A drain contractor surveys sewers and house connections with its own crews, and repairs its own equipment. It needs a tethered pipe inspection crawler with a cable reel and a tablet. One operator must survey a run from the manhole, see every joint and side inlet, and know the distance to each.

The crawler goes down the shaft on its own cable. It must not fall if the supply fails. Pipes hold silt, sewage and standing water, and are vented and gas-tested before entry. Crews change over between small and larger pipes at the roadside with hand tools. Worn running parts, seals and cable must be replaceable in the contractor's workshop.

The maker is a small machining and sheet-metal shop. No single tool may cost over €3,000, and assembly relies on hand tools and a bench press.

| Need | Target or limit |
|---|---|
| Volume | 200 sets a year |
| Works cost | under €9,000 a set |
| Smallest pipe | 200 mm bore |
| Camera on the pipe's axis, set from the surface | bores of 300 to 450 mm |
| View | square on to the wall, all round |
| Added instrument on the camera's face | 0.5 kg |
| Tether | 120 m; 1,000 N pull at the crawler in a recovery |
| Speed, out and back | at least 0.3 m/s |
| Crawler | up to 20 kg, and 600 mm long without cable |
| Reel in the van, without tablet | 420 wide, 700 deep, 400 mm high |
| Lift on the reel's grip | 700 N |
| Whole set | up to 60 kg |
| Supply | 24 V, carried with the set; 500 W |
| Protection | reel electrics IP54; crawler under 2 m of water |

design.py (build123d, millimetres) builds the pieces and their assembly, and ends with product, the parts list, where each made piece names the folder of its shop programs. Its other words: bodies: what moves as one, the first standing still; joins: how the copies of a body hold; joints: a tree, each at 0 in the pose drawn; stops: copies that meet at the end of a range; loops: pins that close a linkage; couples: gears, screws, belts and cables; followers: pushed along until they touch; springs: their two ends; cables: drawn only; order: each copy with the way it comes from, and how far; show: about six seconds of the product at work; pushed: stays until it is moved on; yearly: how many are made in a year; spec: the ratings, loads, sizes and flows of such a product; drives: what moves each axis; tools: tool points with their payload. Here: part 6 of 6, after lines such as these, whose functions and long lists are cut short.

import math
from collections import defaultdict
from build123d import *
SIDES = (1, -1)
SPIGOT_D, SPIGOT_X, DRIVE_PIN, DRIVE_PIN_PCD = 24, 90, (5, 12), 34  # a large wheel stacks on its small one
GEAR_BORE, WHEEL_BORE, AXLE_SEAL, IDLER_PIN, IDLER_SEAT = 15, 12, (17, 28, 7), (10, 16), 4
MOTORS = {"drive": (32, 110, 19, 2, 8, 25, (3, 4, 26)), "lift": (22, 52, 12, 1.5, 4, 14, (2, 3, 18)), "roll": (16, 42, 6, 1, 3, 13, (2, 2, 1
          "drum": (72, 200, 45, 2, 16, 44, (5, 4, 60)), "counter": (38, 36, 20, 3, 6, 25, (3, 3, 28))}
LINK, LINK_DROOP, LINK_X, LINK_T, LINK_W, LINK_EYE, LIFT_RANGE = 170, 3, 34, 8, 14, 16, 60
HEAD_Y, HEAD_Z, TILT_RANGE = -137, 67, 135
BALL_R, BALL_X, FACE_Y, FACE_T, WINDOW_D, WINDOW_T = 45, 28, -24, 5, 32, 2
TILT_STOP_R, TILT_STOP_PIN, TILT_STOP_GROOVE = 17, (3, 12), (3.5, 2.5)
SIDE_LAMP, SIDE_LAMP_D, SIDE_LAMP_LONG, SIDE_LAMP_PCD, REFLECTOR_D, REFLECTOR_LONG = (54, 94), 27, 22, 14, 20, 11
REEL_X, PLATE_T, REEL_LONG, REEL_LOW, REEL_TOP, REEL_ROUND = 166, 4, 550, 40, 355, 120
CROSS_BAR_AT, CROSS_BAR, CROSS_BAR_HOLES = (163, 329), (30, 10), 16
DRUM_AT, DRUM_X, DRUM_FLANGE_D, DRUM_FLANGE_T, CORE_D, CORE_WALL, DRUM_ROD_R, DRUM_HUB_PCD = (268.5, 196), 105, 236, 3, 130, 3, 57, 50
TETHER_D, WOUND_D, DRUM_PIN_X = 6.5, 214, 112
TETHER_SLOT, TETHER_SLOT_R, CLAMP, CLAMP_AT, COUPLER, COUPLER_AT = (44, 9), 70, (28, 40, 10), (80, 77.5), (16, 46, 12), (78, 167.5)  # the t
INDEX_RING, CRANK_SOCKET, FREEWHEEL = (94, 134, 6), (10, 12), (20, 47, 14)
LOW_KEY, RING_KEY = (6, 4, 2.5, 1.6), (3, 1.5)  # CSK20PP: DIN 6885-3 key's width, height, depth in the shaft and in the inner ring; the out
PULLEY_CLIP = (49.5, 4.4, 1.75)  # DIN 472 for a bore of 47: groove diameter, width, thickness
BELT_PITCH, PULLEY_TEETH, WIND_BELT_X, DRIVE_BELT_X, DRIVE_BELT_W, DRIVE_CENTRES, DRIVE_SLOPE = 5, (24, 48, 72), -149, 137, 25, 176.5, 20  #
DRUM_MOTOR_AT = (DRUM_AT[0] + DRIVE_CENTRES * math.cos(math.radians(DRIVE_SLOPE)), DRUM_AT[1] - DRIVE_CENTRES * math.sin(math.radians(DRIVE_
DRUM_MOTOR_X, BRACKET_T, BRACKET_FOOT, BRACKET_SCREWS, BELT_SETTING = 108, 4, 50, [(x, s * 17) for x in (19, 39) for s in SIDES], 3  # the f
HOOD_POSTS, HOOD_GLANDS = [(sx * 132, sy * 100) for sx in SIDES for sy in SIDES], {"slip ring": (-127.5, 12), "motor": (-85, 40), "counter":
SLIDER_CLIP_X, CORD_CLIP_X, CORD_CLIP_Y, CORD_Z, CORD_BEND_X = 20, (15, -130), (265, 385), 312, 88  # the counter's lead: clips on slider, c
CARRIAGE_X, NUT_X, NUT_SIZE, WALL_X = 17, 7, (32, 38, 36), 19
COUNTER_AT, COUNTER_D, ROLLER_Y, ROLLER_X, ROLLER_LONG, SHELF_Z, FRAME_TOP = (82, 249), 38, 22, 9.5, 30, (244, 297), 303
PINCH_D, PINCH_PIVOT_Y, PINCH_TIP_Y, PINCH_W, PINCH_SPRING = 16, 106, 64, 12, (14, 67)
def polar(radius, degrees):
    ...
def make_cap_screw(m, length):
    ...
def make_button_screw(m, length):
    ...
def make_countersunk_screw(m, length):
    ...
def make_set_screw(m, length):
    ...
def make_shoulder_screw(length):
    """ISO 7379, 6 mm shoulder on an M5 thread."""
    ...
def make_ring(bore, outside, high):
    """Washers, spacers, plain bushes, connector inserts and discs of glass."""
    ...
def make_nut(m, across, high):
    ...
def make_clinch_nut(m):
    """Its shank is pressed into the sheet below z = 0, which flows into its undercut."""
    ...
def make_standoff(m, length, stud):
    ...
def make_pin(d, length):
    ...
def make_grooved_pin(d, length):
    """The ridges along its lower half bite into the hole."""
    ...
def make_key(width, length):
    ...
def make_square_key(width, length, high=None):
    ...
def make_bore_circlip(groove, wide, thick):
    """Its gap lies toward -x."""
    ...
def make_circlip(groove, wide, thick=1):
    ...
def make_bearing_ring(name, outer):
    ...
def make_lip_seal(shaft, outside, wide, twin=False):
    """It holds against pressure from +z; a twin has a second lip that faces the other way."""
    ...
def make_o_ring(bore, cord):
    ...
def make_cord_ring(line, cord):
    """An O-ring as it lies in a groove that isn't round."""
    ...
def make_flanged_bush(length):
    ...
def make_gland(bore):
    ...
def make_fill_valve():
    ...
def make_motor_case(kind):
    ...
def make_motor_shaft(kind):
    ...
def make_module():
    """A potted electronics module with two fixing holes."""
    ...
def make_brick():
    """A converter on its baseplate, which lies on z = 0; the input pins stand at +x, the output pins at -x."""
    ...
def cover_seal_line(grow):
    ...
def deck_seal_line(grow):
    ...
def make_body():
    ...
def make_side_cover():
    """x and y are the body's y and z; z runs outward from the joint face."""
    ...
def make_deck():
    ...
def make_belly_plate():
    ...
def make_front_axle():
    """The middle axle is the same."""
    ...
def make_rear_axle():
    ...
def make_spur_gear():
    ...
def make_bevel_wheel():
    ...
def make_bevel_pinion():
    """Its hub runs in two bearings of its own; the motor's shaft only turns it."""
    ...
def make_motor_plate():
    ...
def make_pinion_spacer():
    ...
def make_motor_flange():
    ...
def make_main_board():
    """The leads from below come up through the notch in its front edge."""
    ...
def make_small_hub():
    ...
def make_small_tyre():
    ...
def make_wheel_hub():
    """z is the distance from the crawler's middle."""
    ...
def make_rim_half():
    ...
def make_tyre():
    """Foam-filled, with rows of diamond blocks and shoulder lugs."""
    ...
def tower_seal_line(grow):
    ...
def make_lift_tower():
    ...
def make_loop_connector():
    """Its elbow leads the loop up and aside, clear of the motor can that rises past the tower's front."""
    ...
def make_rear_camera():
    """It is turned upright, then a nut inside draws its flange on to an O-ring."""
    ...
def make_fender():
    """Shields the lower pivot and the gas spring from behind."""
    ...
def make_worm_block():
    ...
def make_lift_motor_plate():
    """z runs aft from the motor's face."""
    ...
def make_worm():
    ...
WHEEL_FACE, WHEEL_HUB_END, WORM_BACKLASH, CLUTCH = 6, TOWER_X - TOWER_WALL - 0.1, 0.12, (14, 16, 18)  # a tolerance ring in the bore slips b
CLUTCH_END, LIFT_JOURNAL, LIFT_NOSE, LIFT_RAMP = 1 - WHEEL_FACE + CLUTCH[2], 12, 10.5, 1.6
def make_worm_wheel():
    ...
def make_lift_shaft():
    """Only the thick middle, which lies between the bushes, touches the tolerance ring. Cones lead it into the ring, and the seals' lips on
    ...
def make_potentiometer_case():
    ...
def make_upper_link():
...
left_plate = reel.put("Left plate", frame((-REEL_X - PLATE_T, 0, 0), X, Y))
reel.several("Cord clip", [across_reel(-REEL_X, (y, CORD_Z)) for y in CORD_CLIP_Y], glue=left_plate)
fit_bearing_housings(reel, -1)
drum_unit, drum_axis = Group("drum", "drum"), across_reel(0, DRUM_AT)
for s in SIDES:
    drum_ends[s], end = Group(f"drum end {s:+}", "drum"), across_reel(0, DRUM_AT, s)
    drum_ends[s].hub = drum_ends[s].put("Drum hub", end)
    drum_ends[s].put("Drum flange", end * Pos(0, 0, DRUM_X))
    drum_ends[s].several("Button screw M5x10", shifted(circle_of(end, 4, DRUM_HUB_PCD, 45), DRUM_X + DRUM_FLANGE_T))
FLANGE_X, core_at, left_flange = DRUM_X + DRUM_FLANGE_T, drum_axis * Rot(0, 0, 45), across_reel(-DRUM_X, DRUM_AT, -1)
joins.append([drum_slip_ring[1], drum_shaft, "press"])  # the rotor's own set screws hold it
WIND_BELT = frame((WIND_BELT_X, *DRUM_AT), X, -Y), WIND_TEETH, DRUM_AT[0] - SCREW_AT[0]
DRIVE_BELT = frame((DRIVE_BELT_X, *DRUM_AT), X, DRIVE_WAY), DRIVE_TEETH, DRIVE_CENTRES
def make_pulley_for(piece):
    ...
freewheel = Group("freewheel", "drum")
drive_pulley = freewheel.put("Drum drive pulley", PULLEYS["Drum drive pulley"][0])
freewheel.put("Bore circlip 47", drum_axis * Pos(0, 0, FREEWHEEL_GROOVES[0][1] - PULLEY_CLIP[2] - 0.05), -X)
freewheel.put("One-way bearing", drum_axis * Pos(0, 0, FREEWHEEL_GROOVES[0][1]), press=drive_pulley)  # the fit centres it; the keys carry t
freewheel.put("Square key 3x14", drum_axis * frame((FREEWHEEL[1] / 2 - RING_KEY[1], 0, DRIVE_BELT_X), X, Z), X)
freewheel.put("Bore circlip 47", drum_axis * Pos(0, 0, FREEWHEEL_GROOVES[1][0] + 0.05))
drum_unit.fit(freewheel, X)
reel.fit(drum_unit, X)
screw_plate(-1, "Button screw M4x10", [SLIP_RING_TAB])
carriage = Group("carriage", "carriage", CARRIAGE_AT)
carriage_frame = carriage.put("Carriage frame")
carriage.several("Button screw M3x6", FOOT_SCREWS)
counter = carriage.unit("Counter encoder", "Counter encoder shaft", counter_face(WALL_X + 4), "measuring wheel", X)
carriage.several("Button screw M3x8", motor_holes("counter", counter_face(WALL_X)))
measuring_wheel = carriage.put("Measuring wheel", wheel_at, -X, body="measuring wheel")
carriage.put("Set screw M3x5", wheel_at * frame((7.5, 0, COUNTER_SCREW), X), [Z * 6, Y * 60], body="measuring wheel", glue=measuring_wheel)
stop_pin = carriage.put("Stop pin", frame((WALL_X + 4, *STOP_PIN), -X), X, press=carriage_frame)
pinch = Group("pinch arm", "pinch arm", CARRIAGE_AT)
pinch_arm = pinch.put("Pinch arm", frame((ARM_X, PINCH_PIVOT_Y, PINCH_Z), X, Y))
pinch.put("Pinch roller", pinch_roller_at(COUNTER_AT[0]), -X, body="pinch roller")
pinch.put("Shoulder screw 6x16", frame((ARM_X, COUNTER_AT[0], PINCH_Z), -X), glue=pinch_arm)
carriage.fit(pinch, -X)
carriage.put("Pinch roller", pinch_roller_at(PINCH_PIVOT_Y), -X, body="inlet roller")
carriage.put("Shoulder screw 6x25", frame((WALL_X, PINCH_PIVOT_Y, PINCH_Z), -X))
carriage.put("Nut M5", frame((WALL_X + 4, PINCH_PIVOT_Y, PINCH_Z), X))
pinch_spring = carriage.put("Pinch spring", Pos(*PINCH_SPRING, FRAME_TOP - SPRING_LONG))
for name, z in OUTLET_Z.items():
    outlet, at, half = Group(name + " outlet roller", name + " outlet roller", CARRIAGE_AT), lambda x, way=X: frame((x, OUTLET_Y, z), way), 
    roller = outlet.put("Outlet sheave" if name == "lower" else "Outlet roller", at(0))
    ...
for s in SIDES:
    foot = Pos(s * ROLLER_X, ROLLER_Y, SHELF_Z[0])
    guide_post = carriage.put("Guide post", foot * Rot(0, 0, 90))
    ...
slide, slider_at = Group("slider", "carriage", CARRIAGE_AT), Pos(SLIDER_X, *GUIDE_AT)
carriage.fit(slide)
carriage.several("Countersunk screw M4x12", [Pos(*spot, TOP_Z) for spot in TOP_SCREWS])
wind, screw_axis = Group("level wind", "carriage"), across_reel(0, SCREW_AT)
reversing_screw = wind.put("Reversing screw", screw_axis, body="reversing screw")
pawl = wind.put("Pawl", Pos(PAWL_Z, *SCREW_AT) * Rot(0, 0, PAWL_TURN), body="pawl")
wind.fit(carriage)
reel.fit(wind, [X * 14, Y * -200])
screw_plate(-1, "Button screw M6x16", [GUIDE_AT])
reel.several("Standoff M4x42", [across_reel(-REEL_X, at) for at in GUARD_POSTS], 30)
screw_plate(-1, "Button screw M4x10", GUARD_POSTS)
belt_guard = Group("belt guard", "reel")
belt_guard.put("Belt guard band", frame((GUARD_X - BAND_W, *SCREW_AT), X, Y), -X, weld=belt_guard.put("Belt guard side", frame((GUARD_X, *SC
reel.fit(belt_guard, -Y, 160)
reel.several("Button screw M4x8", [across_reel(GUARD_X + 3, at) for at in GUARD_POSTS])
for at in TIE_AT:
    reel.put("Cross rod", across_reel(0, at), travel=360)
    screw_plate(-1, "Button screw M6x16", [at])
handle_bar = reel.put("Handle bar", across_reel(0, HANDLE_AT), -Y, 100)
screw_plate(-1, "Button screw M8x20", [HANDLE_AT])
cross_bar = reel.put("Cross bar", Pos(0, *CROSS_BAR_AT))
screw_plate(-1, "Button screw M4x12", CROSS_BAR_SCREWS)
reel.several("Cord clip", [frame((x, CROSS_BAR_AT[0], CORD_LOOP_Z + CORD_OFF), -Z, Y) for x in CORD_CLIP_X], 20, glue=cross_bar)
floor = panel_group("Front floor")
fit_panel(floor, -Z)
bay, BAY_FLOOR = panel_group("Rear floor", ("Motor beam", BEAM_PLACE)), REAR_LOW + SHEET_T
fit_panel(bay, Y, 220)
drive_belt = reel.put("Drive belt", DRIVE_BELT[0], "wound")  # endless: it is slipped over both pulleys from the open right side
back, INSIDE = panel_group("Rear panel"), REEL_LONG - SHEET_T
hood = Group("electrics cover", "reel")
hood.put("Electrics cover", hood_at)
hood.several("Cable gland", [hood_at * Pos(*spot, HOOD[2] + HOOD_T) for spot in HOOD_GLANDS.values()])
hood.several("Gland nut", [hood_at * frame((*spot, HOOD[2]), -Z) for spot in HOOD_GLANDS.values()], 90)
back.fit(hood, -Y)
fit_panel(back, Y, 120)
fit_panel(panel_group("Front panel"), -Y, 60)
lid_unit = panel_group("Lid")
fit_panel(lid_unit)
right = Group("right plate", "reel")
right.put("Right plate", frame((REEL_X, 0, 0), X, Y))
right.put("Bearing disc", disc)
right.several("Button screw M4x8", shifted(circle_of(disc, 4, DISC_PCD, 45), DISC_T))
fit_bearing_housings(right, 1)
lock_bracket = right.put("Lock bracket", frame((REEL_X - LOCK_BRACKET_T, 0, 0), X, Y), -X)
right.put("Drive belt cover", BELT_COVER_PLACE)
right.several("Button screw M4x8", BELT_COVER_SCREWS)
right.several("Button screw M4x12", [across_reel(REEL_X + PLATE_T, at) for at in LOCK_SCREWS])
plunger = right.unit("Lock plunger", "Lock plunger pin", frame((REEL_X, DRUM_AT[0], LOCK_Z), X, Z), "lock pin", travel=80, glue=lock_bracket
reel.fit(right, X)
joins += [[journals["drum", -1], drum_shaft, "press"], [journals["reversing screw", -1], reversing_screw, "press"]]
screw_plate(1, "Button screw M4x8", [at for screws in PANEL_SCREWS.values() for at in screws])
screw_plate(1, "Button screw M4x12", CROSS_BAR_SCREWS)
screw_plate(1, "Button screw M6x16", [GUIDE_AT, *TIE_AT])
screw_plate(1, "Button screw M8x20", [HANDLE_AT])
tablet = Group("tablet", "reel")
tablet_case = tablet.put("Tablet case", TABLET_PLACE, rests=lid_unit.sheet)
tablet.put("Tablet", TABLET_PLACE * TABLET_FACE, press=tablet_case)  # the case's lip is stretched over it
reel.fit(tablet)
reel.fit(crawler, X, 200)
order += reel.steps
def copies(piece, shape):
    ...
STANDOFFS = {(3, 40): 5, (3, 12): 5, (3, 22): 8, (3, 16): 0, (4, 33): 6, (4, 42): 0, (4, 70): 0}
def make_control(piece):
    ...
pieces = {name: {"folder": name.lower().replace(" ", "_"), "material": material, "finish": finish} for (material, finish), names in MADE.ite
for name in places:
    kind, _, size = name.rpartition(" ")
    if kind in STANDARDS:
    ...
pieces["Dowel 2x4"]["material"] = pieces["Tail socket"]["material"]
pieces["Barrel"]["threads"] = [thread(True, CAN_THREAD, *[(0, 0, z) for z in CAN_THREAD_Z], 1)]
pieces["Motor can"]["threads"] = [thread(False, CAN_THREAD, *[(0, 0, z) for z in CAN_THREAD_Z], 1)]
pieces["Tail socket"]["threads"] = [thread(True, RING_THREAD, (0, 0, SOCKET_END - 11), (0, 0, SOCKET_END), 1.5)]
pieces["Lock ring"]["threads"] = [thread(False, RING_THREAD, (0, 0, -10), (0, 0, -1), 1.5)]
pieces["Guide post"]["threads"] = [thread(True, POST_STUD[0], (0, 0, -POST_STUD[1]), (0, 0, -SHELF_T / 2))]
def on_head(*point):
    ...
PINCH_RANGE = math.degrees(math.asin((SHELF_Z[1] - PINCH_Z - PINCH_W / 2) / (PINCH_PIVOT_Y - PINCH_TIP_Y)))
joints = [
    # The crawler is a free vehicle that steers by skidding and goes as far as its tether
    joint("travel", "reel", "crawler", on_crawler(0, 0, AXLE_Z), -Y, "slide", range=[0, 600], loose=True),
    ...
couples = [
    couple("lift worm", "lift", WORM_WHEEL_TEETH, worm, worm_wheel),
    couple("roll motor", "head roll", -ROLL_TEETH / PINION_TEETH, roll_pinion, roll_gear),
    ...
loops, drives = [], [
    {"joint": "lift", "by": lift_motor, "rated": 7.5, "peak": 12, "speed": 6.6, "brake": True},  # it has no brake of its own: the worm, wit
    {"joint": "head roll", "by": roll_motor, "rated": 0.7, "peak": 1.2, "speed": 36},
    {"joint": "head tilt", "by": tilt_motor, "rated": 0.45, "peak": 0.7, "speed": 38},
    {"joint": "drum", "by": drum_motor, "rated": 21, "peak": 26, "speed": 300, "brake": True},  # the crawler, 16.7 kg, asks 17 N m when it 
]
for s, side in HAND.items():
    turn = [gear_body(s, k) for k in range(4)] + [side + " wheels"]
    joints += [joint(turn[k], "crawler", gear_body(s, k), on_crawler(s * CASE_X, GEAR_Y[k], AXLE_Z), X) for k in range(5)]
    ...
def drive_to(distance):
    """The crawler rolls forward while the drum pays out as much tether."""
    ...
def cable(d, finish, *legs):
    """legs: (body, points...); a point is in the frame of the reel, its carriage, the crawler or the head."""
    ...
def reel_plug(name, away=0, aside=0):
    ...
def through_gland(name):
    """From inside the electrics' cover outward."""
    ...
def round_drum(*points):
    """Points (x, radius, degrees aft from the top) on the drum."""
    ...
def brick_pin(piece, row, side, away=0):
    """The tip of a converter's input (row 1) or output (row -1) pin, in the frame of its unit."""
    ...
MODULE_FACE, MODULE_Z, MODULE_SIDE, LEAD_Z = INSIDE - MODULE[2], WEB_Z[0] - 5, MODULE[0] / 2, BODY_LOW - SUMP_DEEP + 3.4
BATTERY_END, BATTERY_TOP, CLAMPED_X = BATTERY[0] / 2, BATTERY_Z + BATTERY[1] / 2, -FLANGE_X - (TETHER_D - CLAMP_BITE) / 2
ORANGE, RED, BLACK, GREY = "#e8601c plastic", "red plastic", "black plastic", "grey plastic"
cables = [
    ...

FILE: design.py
    *[cable(3, colour, ("reel", reel_plug("J5"), reel_plug("J5", 22 + 2 * s, -8), (-110 - 2 * s, 506 - 2 * s, 190), brick_pin("Tether converter", 1, s, 12), brick_pin("Tether converter", 1, s)))
      for s, colour in zip(SIDES, (RED, BLACK))],
    *[cable(2, colour, ("reel", brick_pin("Tether converter", -1, s), brick_pin("Tether converter", -1, s, 7), *[(SINK_AT[0] - 2 * s, y, z) for y, z in ((517, 130), (520, 174), (MODULE_FACE, 186))]))
      for s, colour in zip(SIDES, (RED, BLACK))],
    cable(3, GREY, ("reel", (-2, MODULE_FACE, 240), (-18, 514, 232), (-96, 514, 229), (-114, MODULE_FACE, 220))),
    cable(5, RED, ("reel", (HOOD_GLANDS["slip ring"][0], MODULE_FACE, 215), *through_gland("slip ring"), *[(HOOD_GLANDS["slip ring"][0], y, z) for y, z in ((340, 222), (DRUM_AT[0] + 21, DRUM_AT[1] + 15))])),
    cable(6, BLACK, ("reel", reel_plug("J3"), *through_gland("motor"), (-98, 432, 220), (-124, DRUM_MOTOR_AT[0], 165), (-112, *DRUM_MOTOR_AT), (DRUM_MOTOR_X - MOTORS["drum"][1], *DRUM_MOTOR_AT))),
    # The counter's lead rolls in a level loop between its clips on the slider and under the cross bar
    cable(4, BLACK, ("carriage", (counter_face(WALL_X + 4) * COUNTER_OUTLET).position, (51, 112, 220), (48, 128, 238), (43, 132, 280), (27, 135, 306), (6, 134, 315), (-8, 119, 318),
                     *[(SLIDER_CLIP_X + past, CORD_LOOP_Y, CORD_LOOP_Z) for past in (-14, -4, 4, 12)]),
          ("reel", *[(CORD_BEND_X + x, CORD_LOOP_Y + CORD_BEND_R + y, CORD_LOOP_Z) for x, y in (polar(CORD_BEND_R, angle) for angle in range(-90, 91, 45))],
           *[(x + past, CROSS_BAR_AT[0], CORD_LOOP_Z) for x in CORD_CLIP_X for past in (4, -4)], (-154, 173, 318), (CORD_OFF - REEL_X, 196, 316),
           *[(CORD_OFF - REEL_X, y + past, CORD_Z) for y in CORD_CLIP_Y for past in (-4, 4)], (-135, 420, 307), *through_gland("counter")[::-1], reel_plug("J4", 16), reel_plug("J4"))),
    # The tether's inner end: out through the left flange, under its clamp and into the coupler; from there the slip ring's lead
    cable(TETHER_D, ORANGE, round_drum((-DRUM_X + 3.5, 72, -16), (-DRUM_X - 1.5, TETHER_SLOT_R, 0), (-FLANGE_X - 4, 73, 17), (-FLANGE_X - 4, 80, 45),
                                       *[(CLAMPED_X, CLAMP_AT[0] / polar(1, past)[0], CLAMP_AT[1] + past) for past in (-16, 0, 16)], (-FLANGE_X - 5, 84, 122), (-FLANGE_X - 6, 81.3, COUPLER_AT[1] - 16.4))),
    cable(3.5, BLACK, round_drum((-FLANGE_X - 6, 81.3, COUPLER_AT[1] + 16.4), (-FLANGE_X - 7, 82, 205), (-FLANGE_X - 9, 62, 240), (-FLANGE_X - 11.3, 34, 262), (-FLANGE_X - 11.3, 15, 268))),
]
if __name__ == "__main__":
    assembly = Compound(children=[
        *copies("Body", make_body()),  # Body
        *copies("Front axle", make_front_axle()),  # Front axle
        *copies("Spur gear", make_spur_gear()),  # Spur gear
        *copies("Rear axle", make_rear_axle()),  # Rear axle
        *copies("Side cover", make_side_cover()),  # Side cover
        *copies("Motor plate", make_motor_plate()),  # Motor plate
        *copies("Motor flange", make_motor_flange()),  # Motor flange
        *copies("Main board", make_main_board()),  # Main board
        *copies("Belly plate", make_belly_plate()),  # Belly plate
        *copies("Worm block", make_worm_block()),  # Worm block
        *copies("Worm", make_worm()),  # Worm
        *copies("Lift motor plate", make_lift_motor_plate()),  # Lift motor plate
        *copies("Lift tower", make_lift_tower()),  # Lift tower
        *copies("Worm wheel", make_worm_wheel()),  # Worm wheel
        *copies("Lift shaft", make_lift_shaft()),  # Lift shaft
        *copies("Deck", make_deck()),  # Deck
        *copies("Fender", make_fender()),  # Fender
        *copies("Lower guard", make_lower_guard()),  # Lower guard
        *copies("Guard mount", make_guard_mount()),  # Guard mount
        *copies("Pinion", make_pinion()),  # Pinion
        *copies("Camera cradle", make_camera_cradle()),  # Camera cradle
        *copies("Lens housing", make_lens_housing()),  # Lens housing
        *copies("Tilt gear", make_tilt_gear()),  # Tilt gear
        *copies("Fork", make_fork()),  # Fork
        *copies("Trunnion", make_trunnion()),  # Trunnion
        *copies("Hollow trunnion", make_hollow_trunnion()),  # Hollow trunnion
        *copies("LED board", make_led_board()),  # LED board
        *copies("Face plate", make_face_plate()),  # Face plate
        *copies("Roll shaft", make_roll_shaft()),  # Roll shaft
        *copies("Barrel", make_barrel()),  # Barrel
        *copies("Bearing spacer", make_bearing_spacer()),  # Bearing spacer
        *copies("Pinion spacer", make_pinion_spacer()),  # Pinion spacer
        *copies("Roll gear", make_roll_gear()),  # Roll gear
        *copies("Roll motor plate", make_roll_motor_plate()),  # Roll motor plate
        *copies("Head board", make_head_board()),  # Head board
        *copies("Motor can", make_motor_can()),  # Motor can
        *copies("Cheek cover", make_cheek_cover()),  # Cheek cover
        *copies("Lamp yoke", make_lamp_yoke()),  # Lamp yoke
        *copies("Side lamp housing", make_side_lamp_housing()),  # Side lamp housing
        *copies("Upper guard", make_upper_guard()),  # Upper guard
        *copies("Carrier", make_carrier()),  # Carrier
        *copies("Flood housing", make_flood_housing()),  # Flood housing
        *copies("Flood bezel", make_flood_bezel()),  # Flood bezel
        *copies("Upper link", make_upper_link()),  # Upper link
        *copies("Lower link", make_lower_link()),  # Lower link
        *copies("Tail clevis", make_tail_clevis()),  # Tail clevis
        *copies("Tail socket", make_tail_socket()),  # Tail socket
        *copies("Tether plug", make_tether_plug()),  # Tether plug
        *copies("Lock ring", make_lock_ring()),  # Lock ring
        *copies("Tail trunnion", make_tail_trunnion()),  # Tail trunnion
        *copies("Small wheel hub", make_small_hub()),  # Small wheel hub
        *copies("Small tyre", make_small_tyre()),  # Small tyre
        *copies("Wheel hub", make_wheel_hub()),  # Wheel hub
        *copies("Rim half", make_rim_half()),  # Rim half
        *copies("Left plate", make_left_plate()),  # Left plate
        *copies("Drum bearing housing", make_drum_bearing_housing()),  # Drum bearing housing
        *copies("Screw bearing housing", make_screw_bearing_housing()),  # Screw bearing housing
        *copies("Drum hub", make_drum_hub()),  # Drum hub
        *copies("Drum flange", make_drum_flange()),  # Drum flange
        *copies("Drum shaft", make_drum_shaft()),  # Drum shaft
        *copies("Drum rod", make_drum_rod()),  # Drum rod
        *copies("Drum core", make_drum_core()),  # Drum core
        *copies("Index ring", make_index_ring()),  # Index ring
        *copies("Tether clamp", make_tether_clamp()),  # Tether clamp
        *copies("Carriage frame", make_carriage_frame()),  # Carriage frame
        *copies("Measuring wheel", make_measuring_wheel()),  # Measuring wheel
        *copies("Pinch arm", make_pinch_arm()),  # Pinch arm
        *copies("Pinch roller", make_pinch_roller()),  # Pinch roller
        *copies("Pinch spring", make_pinch_spring()),  # Pinch spring
        *copies("Outlet roller", make_outlet_roller()),  # Outlet roller
        *copies("Outlet sheave", make_outlet_sheave()),  # Outlet sheave
        *copies("Guide post", make_guide_post()),  # Guide post
        *copies("Guide roller", make_guide_roller()),  # Guide roller
        *copies("Slider", make_slider()),  # Slider
        *copies("Top plate", make_top_plate()),  # Top plate
        *copies("Reversing screw", make_reversing_screw()),  # Reversing screw
        *copies("Nut block", make_nut_block()),  # Nut block
        *copies("Pawl", make_pawl()),  # Pawl
        *copies("Cross rod", make_cross_rod()),  # Cross rod
        *copies("Belt guard side", make_belt_guard_side()),  # Belt guard side
        *copies("Belt guard band", make_belt_guard_band()),  # Belt guard band
        *copies("Handle bar", make_handle_bar()),  # Handle bar
        *copies("Cross bar", make_cross_bar()),  # Cross bar
        *copies("Front floor", make_front_floor()),  # Front floor
        *copies("Rear floor", make_rear_floor()),  # Rear floor
        *copies("Motor beam", make_motor_beam()),  # Motor beam
        *copies("Motor bracket", make_motor_bracket()),  # Motor bracket
        *copies("Battery tray", make_battery_tray()),  # Battery tray
        *copies("Battery strap", make_battery_strap()),  # Battery strap
        *copies("Rear panel", make_rear_panel()),  # Rear panel
        *copies("Heat spreader", make_heat_spreader()),  # Heat spreader
        *copies("Heat sink", make_heat_sink()),  # Heat sink
        *copies("Reel board", make_reel_board()),  # Reel board
        *copies("Electrics cover", make_electrics_cover()),  # Electrics cover
        *copies("Front panel", make_front_panel()),  # Front panel
        *copies("Lid", make_lid()),  # Lid
        *copies("Crank clip", make_crank_clip()),  # Crank clip
        *copies("Right plate", make_right_plate()),  # Right plate
        *copies("Bearing disc", make_bearing_disc()),  # Bearing disc
        *copies("Lock bracket", make_lock_bracket()),  # Lock bracket
        *copies("Drive belt cover", make_drive_belt_cover()),  # Drive belt cover
        *copies("Access point", make_module()),  # Access point
        *copies("Antenna", make_control("Antenna")),  # Antenna
        *copies("Axle seal", make_lip_seal(*AXLE_SEAL, twin=True)),  # Axle seal
        *copies("Battery", make_battery()),  # Battery
        *copies("Bearing 6001 inner ring", make_bearing_ring("6001", False)),  # Bearing 6001 inner ring
        *copies("Bearing 6001 outer ring", make_bearing_ring("6001", True)),  # Bearing 6001 outer ring
        *copies("Bearing 6003 inner ring", make_bearing_ring("6003", False)),  # Bearing 6003 inner ring
        *copies("Bearing 6003 outer ring", make_bearing_ring("6003", True)),  # Bearing 6003 outer ring
        *copies("Bearing 6700 inner ring", make_bearing_ring("6700", False)),  # Bearing 6700 inner ring
        *copies("Bearing 6700 outer ring", make_bearing_ring("6700", True)),  # Bearing 6700 outer ring
        *copies("Bearing 6802 inner ring", make_bearing_ring("6802", False)),  # Bearing 6802 inner ring
        *copies("Bearing 6802 outer ring", make_bearing_ring("6802", True)),  # Bearing 6802 outer ring
        *copies("Bearing 6803 inner ring", make_bearing_ring("6803", False)),  # Bearing 6803 inner ring
        *copies("Bearing 6803 outer ring", make_bearing_ring("6803", True)),  # Bearing 6803 outer ring
        *copies("Bearing 686 inner ring", make_bearing_ring("686", False)),  # Bearing 686 inner ring
        *copies("Bearing 686 outer ring", make_bearing_ring("686", True)),  # Bearing 686 outer ring
        *copies("Bearing 6903 inner ring", make_bearing_ring("6903", False)),  # Bearing 6903 inner ring
        *copies("Bearing 6903 outer ring", make_bearing_ring("6903", True)),  # Bearing 6903 outer ring
        *copies("Bearing 708A inner ring", make_bearing_ring("708A", False)),  # Bearing 708A inner ring
        *copies("Bearing 708A outer ring", make_bearing_ring("708A", True)),  # Bearing 708A outer ring
        *copies("Bevel pinion", make_bevel_pinion()),  # Bevel pinion
        *copies("Bevel wheel", make_bevel_wheel()),  # Bevel wheel
        *copies("Bore circlip 47", make_bore_circlip(*PULLEY_CLIP)),  # Bore circlip 47
        *copies("Cable bush 3x4.5x6", make_ring(3, 4.5, 6)),  # Cable bush 3x4.5x6
        *copies("Cable bush 4x5x2", make_ring(4, 5, 2)),  # Cable bush 4x5x2
        *copies("Cable bush 4.5x6x4", make_ring(4.5, 6, 4)),  # Cable bush 4.5x6x4
        *copies("Cable bush 5x7x6", make_ring(5, 7, 6)),  # Cable bush 5x7x6
        *copies("Cable bush 6.5x8.3x6", make_ring(6.5, 8.3, 6)),  # Cable bush 6.5x8.3x6
        *copies("Cable bush 6.5x10x6", make_ring(6.5, 10, 6)),  # Cable bush 6.5x10x6
        *copies("Cable bush 6x9x3", make_ring(6, 9, 3)),  # Cable bush 6x9x3
        *copies("Cable gland", make_gland(7.1)),  # Cable gland
        *copies("Cable seal", make_ring(2.5, 4.4, 6)),  # Cable seal
        *copies("Castor", make_castor_fork()),  # Castor
        *copies("Castor wheel", make_castor_wheel()),  # Castor wheel
        *copies("Charge fuse holder", make_control("Charge fuse holder")),  # Charge fuse holder
        *copies("Charge socket", make_control("Charge socket")),  # Charge socket
        *copies("Cheek O-ring", make_cord_ring(cheek_seal_line, 1.5)),  # Cheek O-ring
        *copies("Circlip 14", make_circlip(13.4, 2.1)),  # Circlip 14
        *copies("Circlip 15", make_circlip(14.3, 2.2)),  # Circlip 15
        *copies("Circlip 20", make_circlip(19, 2.6, 1.2)),  # Circlip 20
        *copies("Clinch nut M3", make_clinch_nut(3)),  # Clinch nut M3
        *copies("Clinch nut M4", make_clinch_nut(4)),  # Clinch nut M4
        *copies("Clinch nut M5", make_clinch_nut(5)),  # Clinch nut M5
        *copies("Control fuse holder", make_control("Control fuse holder")),  # Control fuse holder
        *copies("Cord clip", make_cord_clip()),  # Cord clip
        *copies("Counter encoder", make_counter_case()),  # Counter encoder
        *copies("Counter encoder shaft", make_motor_shaft("counter")),  # Counter encoder shaft
        *copies("Cover O-ring", make_cord_ring(cover_seal_line, 2)),  # Cover O-ring
        *copies("Cover gasket", make_cover_gasket()),  # Cover gasket
        *copies("Crawler converter", make_brick()),  # Crawler converter
        *copies("Deck O-ring", make_cord_ring(deck_seal_line, 2)),  # Deck O-ring
        *copies("Dowel 2x4", make_pin(2, 4)),  # Dowel 2x4
        *copies("Dowel 3x12", make_pin(*TILT_STOP_PIN)),  # Dowel 3x12
        *copies("Dowel 4x8", make_pin(4, 8)),  # Dowel 4x8
        *copies("Dowel 4x20", make_pin(4, 20)),  # Dowel 4x20
        *copies("Drive belt", make_belt(*DRIVE_BELT[1:], DRIVE_BELT_W)),  # Drive belt
        *copies("Drive motor", make_motor_case("drive")),  # Drive motor
        *copies("Drive motor shaft", make_motor_shaft("drive")),  # Drive motor shaft
        *copies("Drum drive pulley", make_pulley_for("Drum drive pulley")),  # Drum drive pulley
        *copies("Drum motor", make_motor_case("drum")),  # Drum motor
        *copies("Drum motor shaft", make_motor_shaft("drum")),  # Drum motor shaft
        *copies("Drum slip ring", make_drum_slip_ring_stator()),  # Drum slip ring
        *copies("Drum slip ring rotor", make_ring(19.91, 30, SLIP_RING_X[1] - SLIP_RING_X[0])),  # Drum slip ring rotor
        *copies("Drum wind pulley", make_pulley_for("Drum wind pulley")),  # Drum wind pulley
        *copies("Emergency stop", make_control("Emergency stop")),  # Emergency stop
        *copies("Face O-ring", make_cord_ring(face_seal_line, 1.5)),  # Face O-ring
        *copies("Fill valve", make_fill_valve()),  # Fill valve
        *copies("Flood O-ring", make_cord_ring(flood_seal_line, 1.5)),  # Flood O-ring
        *copies("Foot", make_foot()),  # Foot
        *copies("Fuse holder", make_control("Fuse holder")),  # Fuse holder
        *copies("Gas spring", make_gas_spring_tube()),  # Gas spring
        *copies("Gas spring rod", make_gas_spring_rod()),  # Gas spring rod
        *copies("Gland nut", make_nut(12, 15, 3)),  # Gland nut
        *copies("Grooved pin 5x12", make_grooved_pin(*DRIVE_PIN)),  # Grooved pin 5x12
        *copies("Hall switch", make_ring(0, 3, 12)),  # Hall switch
        *copies("Head connector", make_head_connector(False)),  # Head connector
        *copies("Head connector plug", make_head_connector(True)),  # Head connector plug
        *copies("Head slip ring", make_ring(7.05, 12.5, 19)),  # Head slip ring
        *copies("Head slip ring rotor", make_ring(0, 6.95, 25)),  # Head slip ring rotor
        *copies("Idler bush", make_ring(IDLER_PIN[0] + 0.04, GEAR_BORE + 0.03, 8)),  # Idler bush
        *copies("Idler pin", make_pin(*IDLER_PIN)),  # Idler pin
        *copies("Index magnet", make_ring(0, *MAGNET)),  # Index magnet
        *copies("Insulation monitor", make_module()),  # Insulation monitor
        *copies("Key 2x20", make_key(2, 20)),  # Key 2x20
        *copies("Key 3x8", make_key(3, 8)),  # Key 3x8
        *copies("Key 5x16", make_key(5, 16)),  # Key 5x16
        *copies("Key 5x32", make_key(5, 32)),  # Key 5x32
        *copies("Key 6x16", make_key(6, 16)),  # Key 6x16
        *copies("LED lens", make_ring(0, 10, 2)),  # LED lens
        *copies("Lamp glass", make_ring(0, REFLECTOR_D, 2)),  # Lamp glass
        *copies("Lift bush", make_ring(LIFT_JOURNAL + 0.02, 16, 12)),  # Lift bush
        *copies("Lift motor", make_motor_case("lift")),  # Lift motor
        *copies("Lift motor shaft", make_motor_shaft("lift")),  # Lift motor shaft
        *copies("Lift seal", make_lip_seal(LIFT_JOURNAL, 19, 5, twin=True)),  # Lift seal
        *copies("Light sensor window", make_ring(0, 5, 3)),  # Light sensor window
        *copies("Link bush 10", make_flanged_bush(10)),  # Link bush 10
        *copies("Link bush 8", make_flanged_bush(8)),  # Link bush 8
        *copies("Lock plunger", make_plunger_body()),  # Lock plunger
        *copies("Lock plunger pin", make_plunger_pin()),  # Lock plunger pin
        *copies("Loop connector", make_loop_connector()),  # Loop connector
        *copies("Low key 6x4x14", make_square_key(LOW_KEY[0], FREEWHEEL[2], LOW_KEY[1])),  # Low key 6x4x14
        *copies("Main switch", make_control("Main switch")),  # Main switch
        *copies("Modem", make_module()),  # Modem
        *copies("Motor pulley", make_pulley_for("Motor pulley")),  # Motor pulley
        *copies("Nut M5", make_nut(5, 8, 4.7)),  # Nut M5
        *copies("Nut M6", make_nut(6, 10, 5.2)),  # Nut M6
        *copies("O-ring 10x1.5", make_o_ring(10, 1.5)),  # O-ring 10x1.5
        *copies("O-ring 12x1.5", make_o_ring(12, 1.5)),  # O-ring 12x1.5
        *copies("O-ring 13x1.5", make_o_ring(13, 1.5)),  # O-ring 13x1.5
        *copies("O-ring 13.5x1.5", make_o_ring(13.5, 1.5)),  # O-ring 13.5x1.5
        *copies("O-ring 15x1.5", make_o_ring(15, 1.5)),  # O-ring 15x1.5
        *copies("O-ring 18x1.5", make_o_ring(18, 1.5)),  # O-ring 18x1.5
        *copies("O-ring 56.5x1.5", make_o_ring(56.5, 1.5)),  # O-ring 56.5x1.5
        *copies("O-ring 7x1.5", make_o_ring(7, 1.5)),  # O-ring 7x1.5
        *copies("O-ring 9.5x1.5", make_o_ring(9.5, 1.5)),  # O-ring 9.5x1.5
        *copies("One-way bearing", make_freewheel()),  # One-way bearing
        *copies("Panel nut M12", make_nut(12, 16, 3)),  # Panel nut M12
        *copies("Panel nut M16", make_nut(16, 20, 3)),  # Panel nut M16
        *copies("Panel nut M19", make_nut(19, 23, 3)),  # Panel nut M19
        *copies("Panel nut M22", make_nut(22, 26, 3)),  # Panel nut M22
        *copies("Panel nut M8", make_nut(8, 12, 3)),  # Panel nut M8
        *copies("Pivot spacer", make_ring(6.2, 10, 4.9)),  # Pivot spacer
        *copies("Plug contacts", make_ring(0, 10.9, 16)),  # Plug contacts
        *copies("Potentiometer", make_potentiometer_case()),  # Potentiometer
        *copies("Potentiometer rotor", make_ring(CLUTCH[0] + 0.05, CLUTCH[0] + 3, 6)),  # Potentiometer rotor
        *copies("Potting", make_potting()),  # Potting
        *copies("Rear camera", make_rear_camera()),  # Rear camera
        *copies("Reflector lamp", make_reflector_lamp()),  # Reflector lamp
        *copies("Relay", make_relay()),  # Relay

        *copies("Reset button", make_control("Reset button")),  # Reset button
        *copies("Roll motor", make_motor_case("roll")),  # Roll motor
        *copies("Roll motor shaft", make_motor_shaft("roll")),  # Roll motor shaft
        *copies("Roll seal", make_lip_seal(20, 30, 5)),  # Roll seal
        *copies("Screw pulley", make_pulley_for("Screw pulley")),  # Screw pulley
        *copies("Shoulder screw 6x10", make_shoulder_screw(10)),  # Shoulder screw 6x10
        *copies("Shoulder screw 6x12", make_shoulder_screw(12)),  # Shoulder screw 6x12
        *copies("Shoulder screw 6x16", make_shoulder_screw(16)),  # Shoulder screw 6x16
        *copies("Shoulder screw 6x20", make_shoulder_screw(20)),  # Shoulder screw 6x20
        *copies("Shoulder screw 6x25", make_shoulder_screw(25)),  # Shoulder screw 6x25
        *copies("Slider bush", make_ring(12.08, 14, 15)),  # Slider bush
        *copies("Socket contacts", make_ring(0, SOCKET_INSERT[0] - 0.1, SOCKET_INSERT[1])),  # Socket contacts
        *copies("Spacer 6.2x8x1", make_ring(6.2, 8, 1)),  # Spacer 6.2x8x1
        *copies("Spacer 6.2x8x4", make_ring(6.2, 8, 4)),  # Spacer 6.2x8x4
        *copies("Spacer 6.2x12x11", make_ring(6.2, 12, 11)),  # Spacer 6.2x12x11
        *copies("Spring pin 5x30", make_ring(3, 5, 30)),  # Spring pin 5x30
        *copies("Spring sleeve", make_spring_sleeve()),  # Spring sleeve
        *copies("Square key 3x14", make_square_key(RING_KEY[0], FREEWHEEL[2])),  # Square key 3x14
        *copies("Square key 4x14", make_square_key(4, 14)),  # Square key 4x14
        *copies("Square key 5x8", make_square_key(5, 8)),  # Square key 5x8
        *copies("Standoff M3x12", make_standoff(3, 12, STANDOFFS[3, 12])),  # Standoff M3x12
        *copies("Standoff M3x16", make_standoff(3, 16, STANDOFFS[3, 16])),  # Standoff M3x16
        *copies("Standoff M3x22", make_standoff(3, 22, STANDOFFS[3, 22])),  # Standoff M3x22
        *copies("Standoff M3x40", make_standoff(3, 40, STANDOFFS[3, 40])),  # Standoff M3x40
        *copies("Standoff M4x33", make_standoff(4, 33, STANDOFFS[4, 33])),  # Standoff M4x33
        *copies("Standoff M4x42", make_standoff(4, 42, STANDOFFS[4, 42])),  # Standoff M4x42
        *copies("Standoff M4x70", make_standoff(4, 70, STANDOFFS[4, 70])),  # Standoff M4x70
        *copies("Stop pin", make_pin(4, 14)),  # Stop pin
        *copies("Tablet", make_tablet()),  # Tablet
        *copies("Tablet case", make_tablet_case()),  # Tablet case
        *copies("Tapping screw", make_tapping_screw()),  # Tapping screw
        *copies("Tether", make_wound_tether()),  # Tether
        *copies("Tether converter", make_brick()),  # Tether converter
        *copies("Tether coupler", make_tether_coupler()),  # Tether coupler
        *copies("Thrust washer", make_ring(12.2, 22, 0.9)),  # Thrust washer
        *copies("Tilt motor", make_tilt_motor_case()),  # Tilt motor
        *copies("Tilt motor shaft", make_tilt_motor_shaft()),  # Tilt motor shaft
        *copies("Tilt seal", make_lip_seal(12, 18, 3)),  # Tilt seal
        *copies("Tolerance ring", make_ring(CLUTCH[0] - 0.08, CLUTCH[1] + 0.05, CLUTCH[2])),  # Tolerance ring
        *copies("Tower O-ring", make_cord_ring(tower_seal_line, 2)),  # Tower O-ring
        *copies("Trolley handle", make_trolley_handle()),  # Trolley handle
        *copies("Tyre", make_tyre()),  # Tyre
        *copies("Video encoder", make_module()),  # Video encoder
        *copies("Washer M4", make_ring(4.3, 9, 0.8)),  # Washer M4
        *copies("Washer M5", make_ring(5.3, 15, 2)),  # Washer M5
        *copies("Wind belt", make_belt(*WIND_BELT[1:], 9)),  # Wind belt
        *copies("Window", make_ring(0, WINDOW_D, WINDOW_T)),  # Window
        *copies("Zoom camera", make_zoom_camera()),  # Zoom camera
        *copies("Button screw M3x10", make_button_screw(3, 10)),  # Button screw M3x10
        *copies("Button screw M3x6", make_button_screw(3, 6)),  # Button screw M3x6
        *copies("Button screw M3x8", make_button_screw(3, 8)),  # Button screw M3x8
        *copies("Button screw M4x10", make_button_screw(4, 10)),  # Button screw M4x10
        *copies("Button screw M4x12", make_button_screw(4, 12)),  # Button screw M4x12
        *copies("Button screw M4x8", make_button_screw(4, 8)),  # Button screw M4x8
        *copies("Button screw M5x10", make_button_screw(5, 10)),  # Button screw M5x10
        *copies("Button screw M5x12", make_button_screw(5, 12)),  # Button screw M5x12
        *copies("Button screw M5x8", make_button_screw(5, 8)),  # Button screw M5x8
        *copies("Button screw M6x12", make_button_screw(6, 12)),  # Button screw M6x12
        *copies("Button screw M6x16", make_button_screw(6, 16)),  # Button screw M6x16
        *copies("Button screw M8x20", make_button_screw(8, 20)),  # Button screw M8x20
        *copies("Cap screw M2x6", make_cap_screw(2, 6)),  # Cap screw M2x6
        *copies("Cap screw M3x10", make_cap_screw(3, 10)),  # Cap screw M3x10
        *copies("Cap screw M3x16", make_cap_screw(3, 16)),  # Cap screw M3x16
        *copies("Cap screw M3x8", make_cap_screw(3, 8)),  # Cap screw M3x8
        *copies("Cap screw M4x10", make_cap_screw(4, 10)),  # Cap screw M4x10
        *copies("Cap screw M4x12", make_cap_screw(4, 12)),  # Cap screw M4x12
        *copies("Cap screw M4x20", make_cap_screw(4, 20)),  # Cap screw M4x20
        *copies("Cap screw M4x25", make_cap_screw(4, 25)),  # Cap screw M4x25
        *copies("Cap screw M4x45", make_cap_screw(4, 45)),  # Cap screw M4x45
        *copies("Cap screw M4x50", make_cap_screw(4, 50)),  # Cap screw M4x50
        *copies("Cap screw M5x12", make_cap_screw(5, 12)),  # Cap screw M5x12
        *copies("Cap screw M5x14", make_cap_screw(5, 14)),  # Cap screw M5x14
        *copies("Cap screw M5x45", make_cap_screw(5, 45)),  # Cap screw M5x45
        *copies("Cap screw M6x20", make_cap_screw(6, 20)),  # Cap screw M6x20
        *copies("Cap screw M6x40", make_cap_screw(6, 40)),  # Cap screw M6x40
        *copies("Countersunk screw M2x6", make_countersunk_screw(2, 6)),  # Countersunk screw M2x6
        *copies("Countersunk screw M2x8", make_countersunk_screw(2, 8)),  # Countersunk screw M2x8
        *copies("Countersunk screw M3x10", make_countersunk_screw(3, 10)),  # Countersunk screw M3x10
        *copies("Countersunk screw M3x12", make_countersunk_screw(3, 12)),  # Countersunk screw M3x12
        *copies("Countersunk screw M3x8", make_countersunk_screw(3, 8)),  # Countersunk screw M3x8
        *copies("Countersunk screw M4x12", make_countersunk_screw(4, 12)),  # Countersunk screw M4x12
        *copies("Countersunk screw M4x14", make_countersunk_screw(4, 14)),  # Countersunk screw M4x14
        *copies("Countersunk screw M4x8", make_countersunk_screw(4, 8)),  # Countersunk screw M4x8
        *copies("Countersunk screw M5x20", make_countersunk_screw(5, 20)),  # Countersunk screw M5x20
        *copies("Set screw M2x3", make_set_screw(2, 3)),  # Set screw M2x3
        *copies("Set screw M3x3", make_set_screw(3, 3)),  # Set screw M3x3
        *copies("Set screw M3x4", make_set_screw(3, 4)),  # Set screw M3x4
        *copies("Set screw M3x5", make_set_screw(3, 5)),  # Set screw M3x5
        *copies("Set screw M4x5", make_set_screw(4, 5)),  # Set screw M4x5
        *copies("Set screw M8x5", make_set_screw(8, 5)),  # Set screw M8x5
    ])

product = {
    "name": "Pipe inspection crawler with cable reel",
    "yearly": 200,
    "pieces": pieces,
    "bodies": dict(bodies),
    "joins": joins,
    "joints": joints,
    "couples": couples,
    "loops": loops,
    "followers": [{"joint": "pawl", "between": [pawl, reversing_screw], "pushed": True}],  # the groove swivels it at each turnaround
    "stops": [{"joint": "tail", "at": at, "between": [socket, clevis]} for at in (0, 90)]
    + [{"joint": "head tilt", "at": s * TILT_RANGE, "between": [ball, tilt_stop]} for s in SIDES]
    + [{"joint": "pinch arm", "at": at, "between": [pinch_arm, other]} for at, other in ((0, stop_pin), (round(PINCH_RANGE, 1), carriage_frame))],
    "springs": [{"copy": pinch_spring, "from": ["pinch arm", [CARRIAGE_X + PINCH_SPRING[0], PINCH_SPRING[1], FRAME_TOP - SPRING_LONG]], "to": ["carriage", [CARRIAGE_X + PINCH_SPRING[0], PINCH_SPRING[1], FRAME_TOP]]}],
    "drives": drives,
    "tools": [{"on": face_plate, "at": on_head(0, FACE_Y, 0), "payload_kg": 0.5}],
    "cables": cables,
    "order": order,
    "show": [
        {"move": drive_to(450), "seconds": 1.6},
        {"move": {"lift": LIFT_RANGE}, "seconds": 1.2},
        {"light": True, "seconds": 0.3},
        {"move": {"head tilt": -80}, "seconds": 0.6},
        {"move": {"head roll": 360}, "seconds": 1.4},
        {"move": {"head tilt": 0, "lift": 0}, "seconds": 0.9},
        {"move": drive_to(0), "seconds": 1.2},
    ],
    "spec": {
        "grams": 45500,
        "volts": 24,
        "watts": 500,
        "ip": 54,
        "loads": [{"on": plug, "newtons": 1000, "way": [0, 1, 0]}, {"on": handle_bar, "newtons": 700, "way": [0, 0, 1]}],  # the handle bar: twice the reel's weight
    },
}
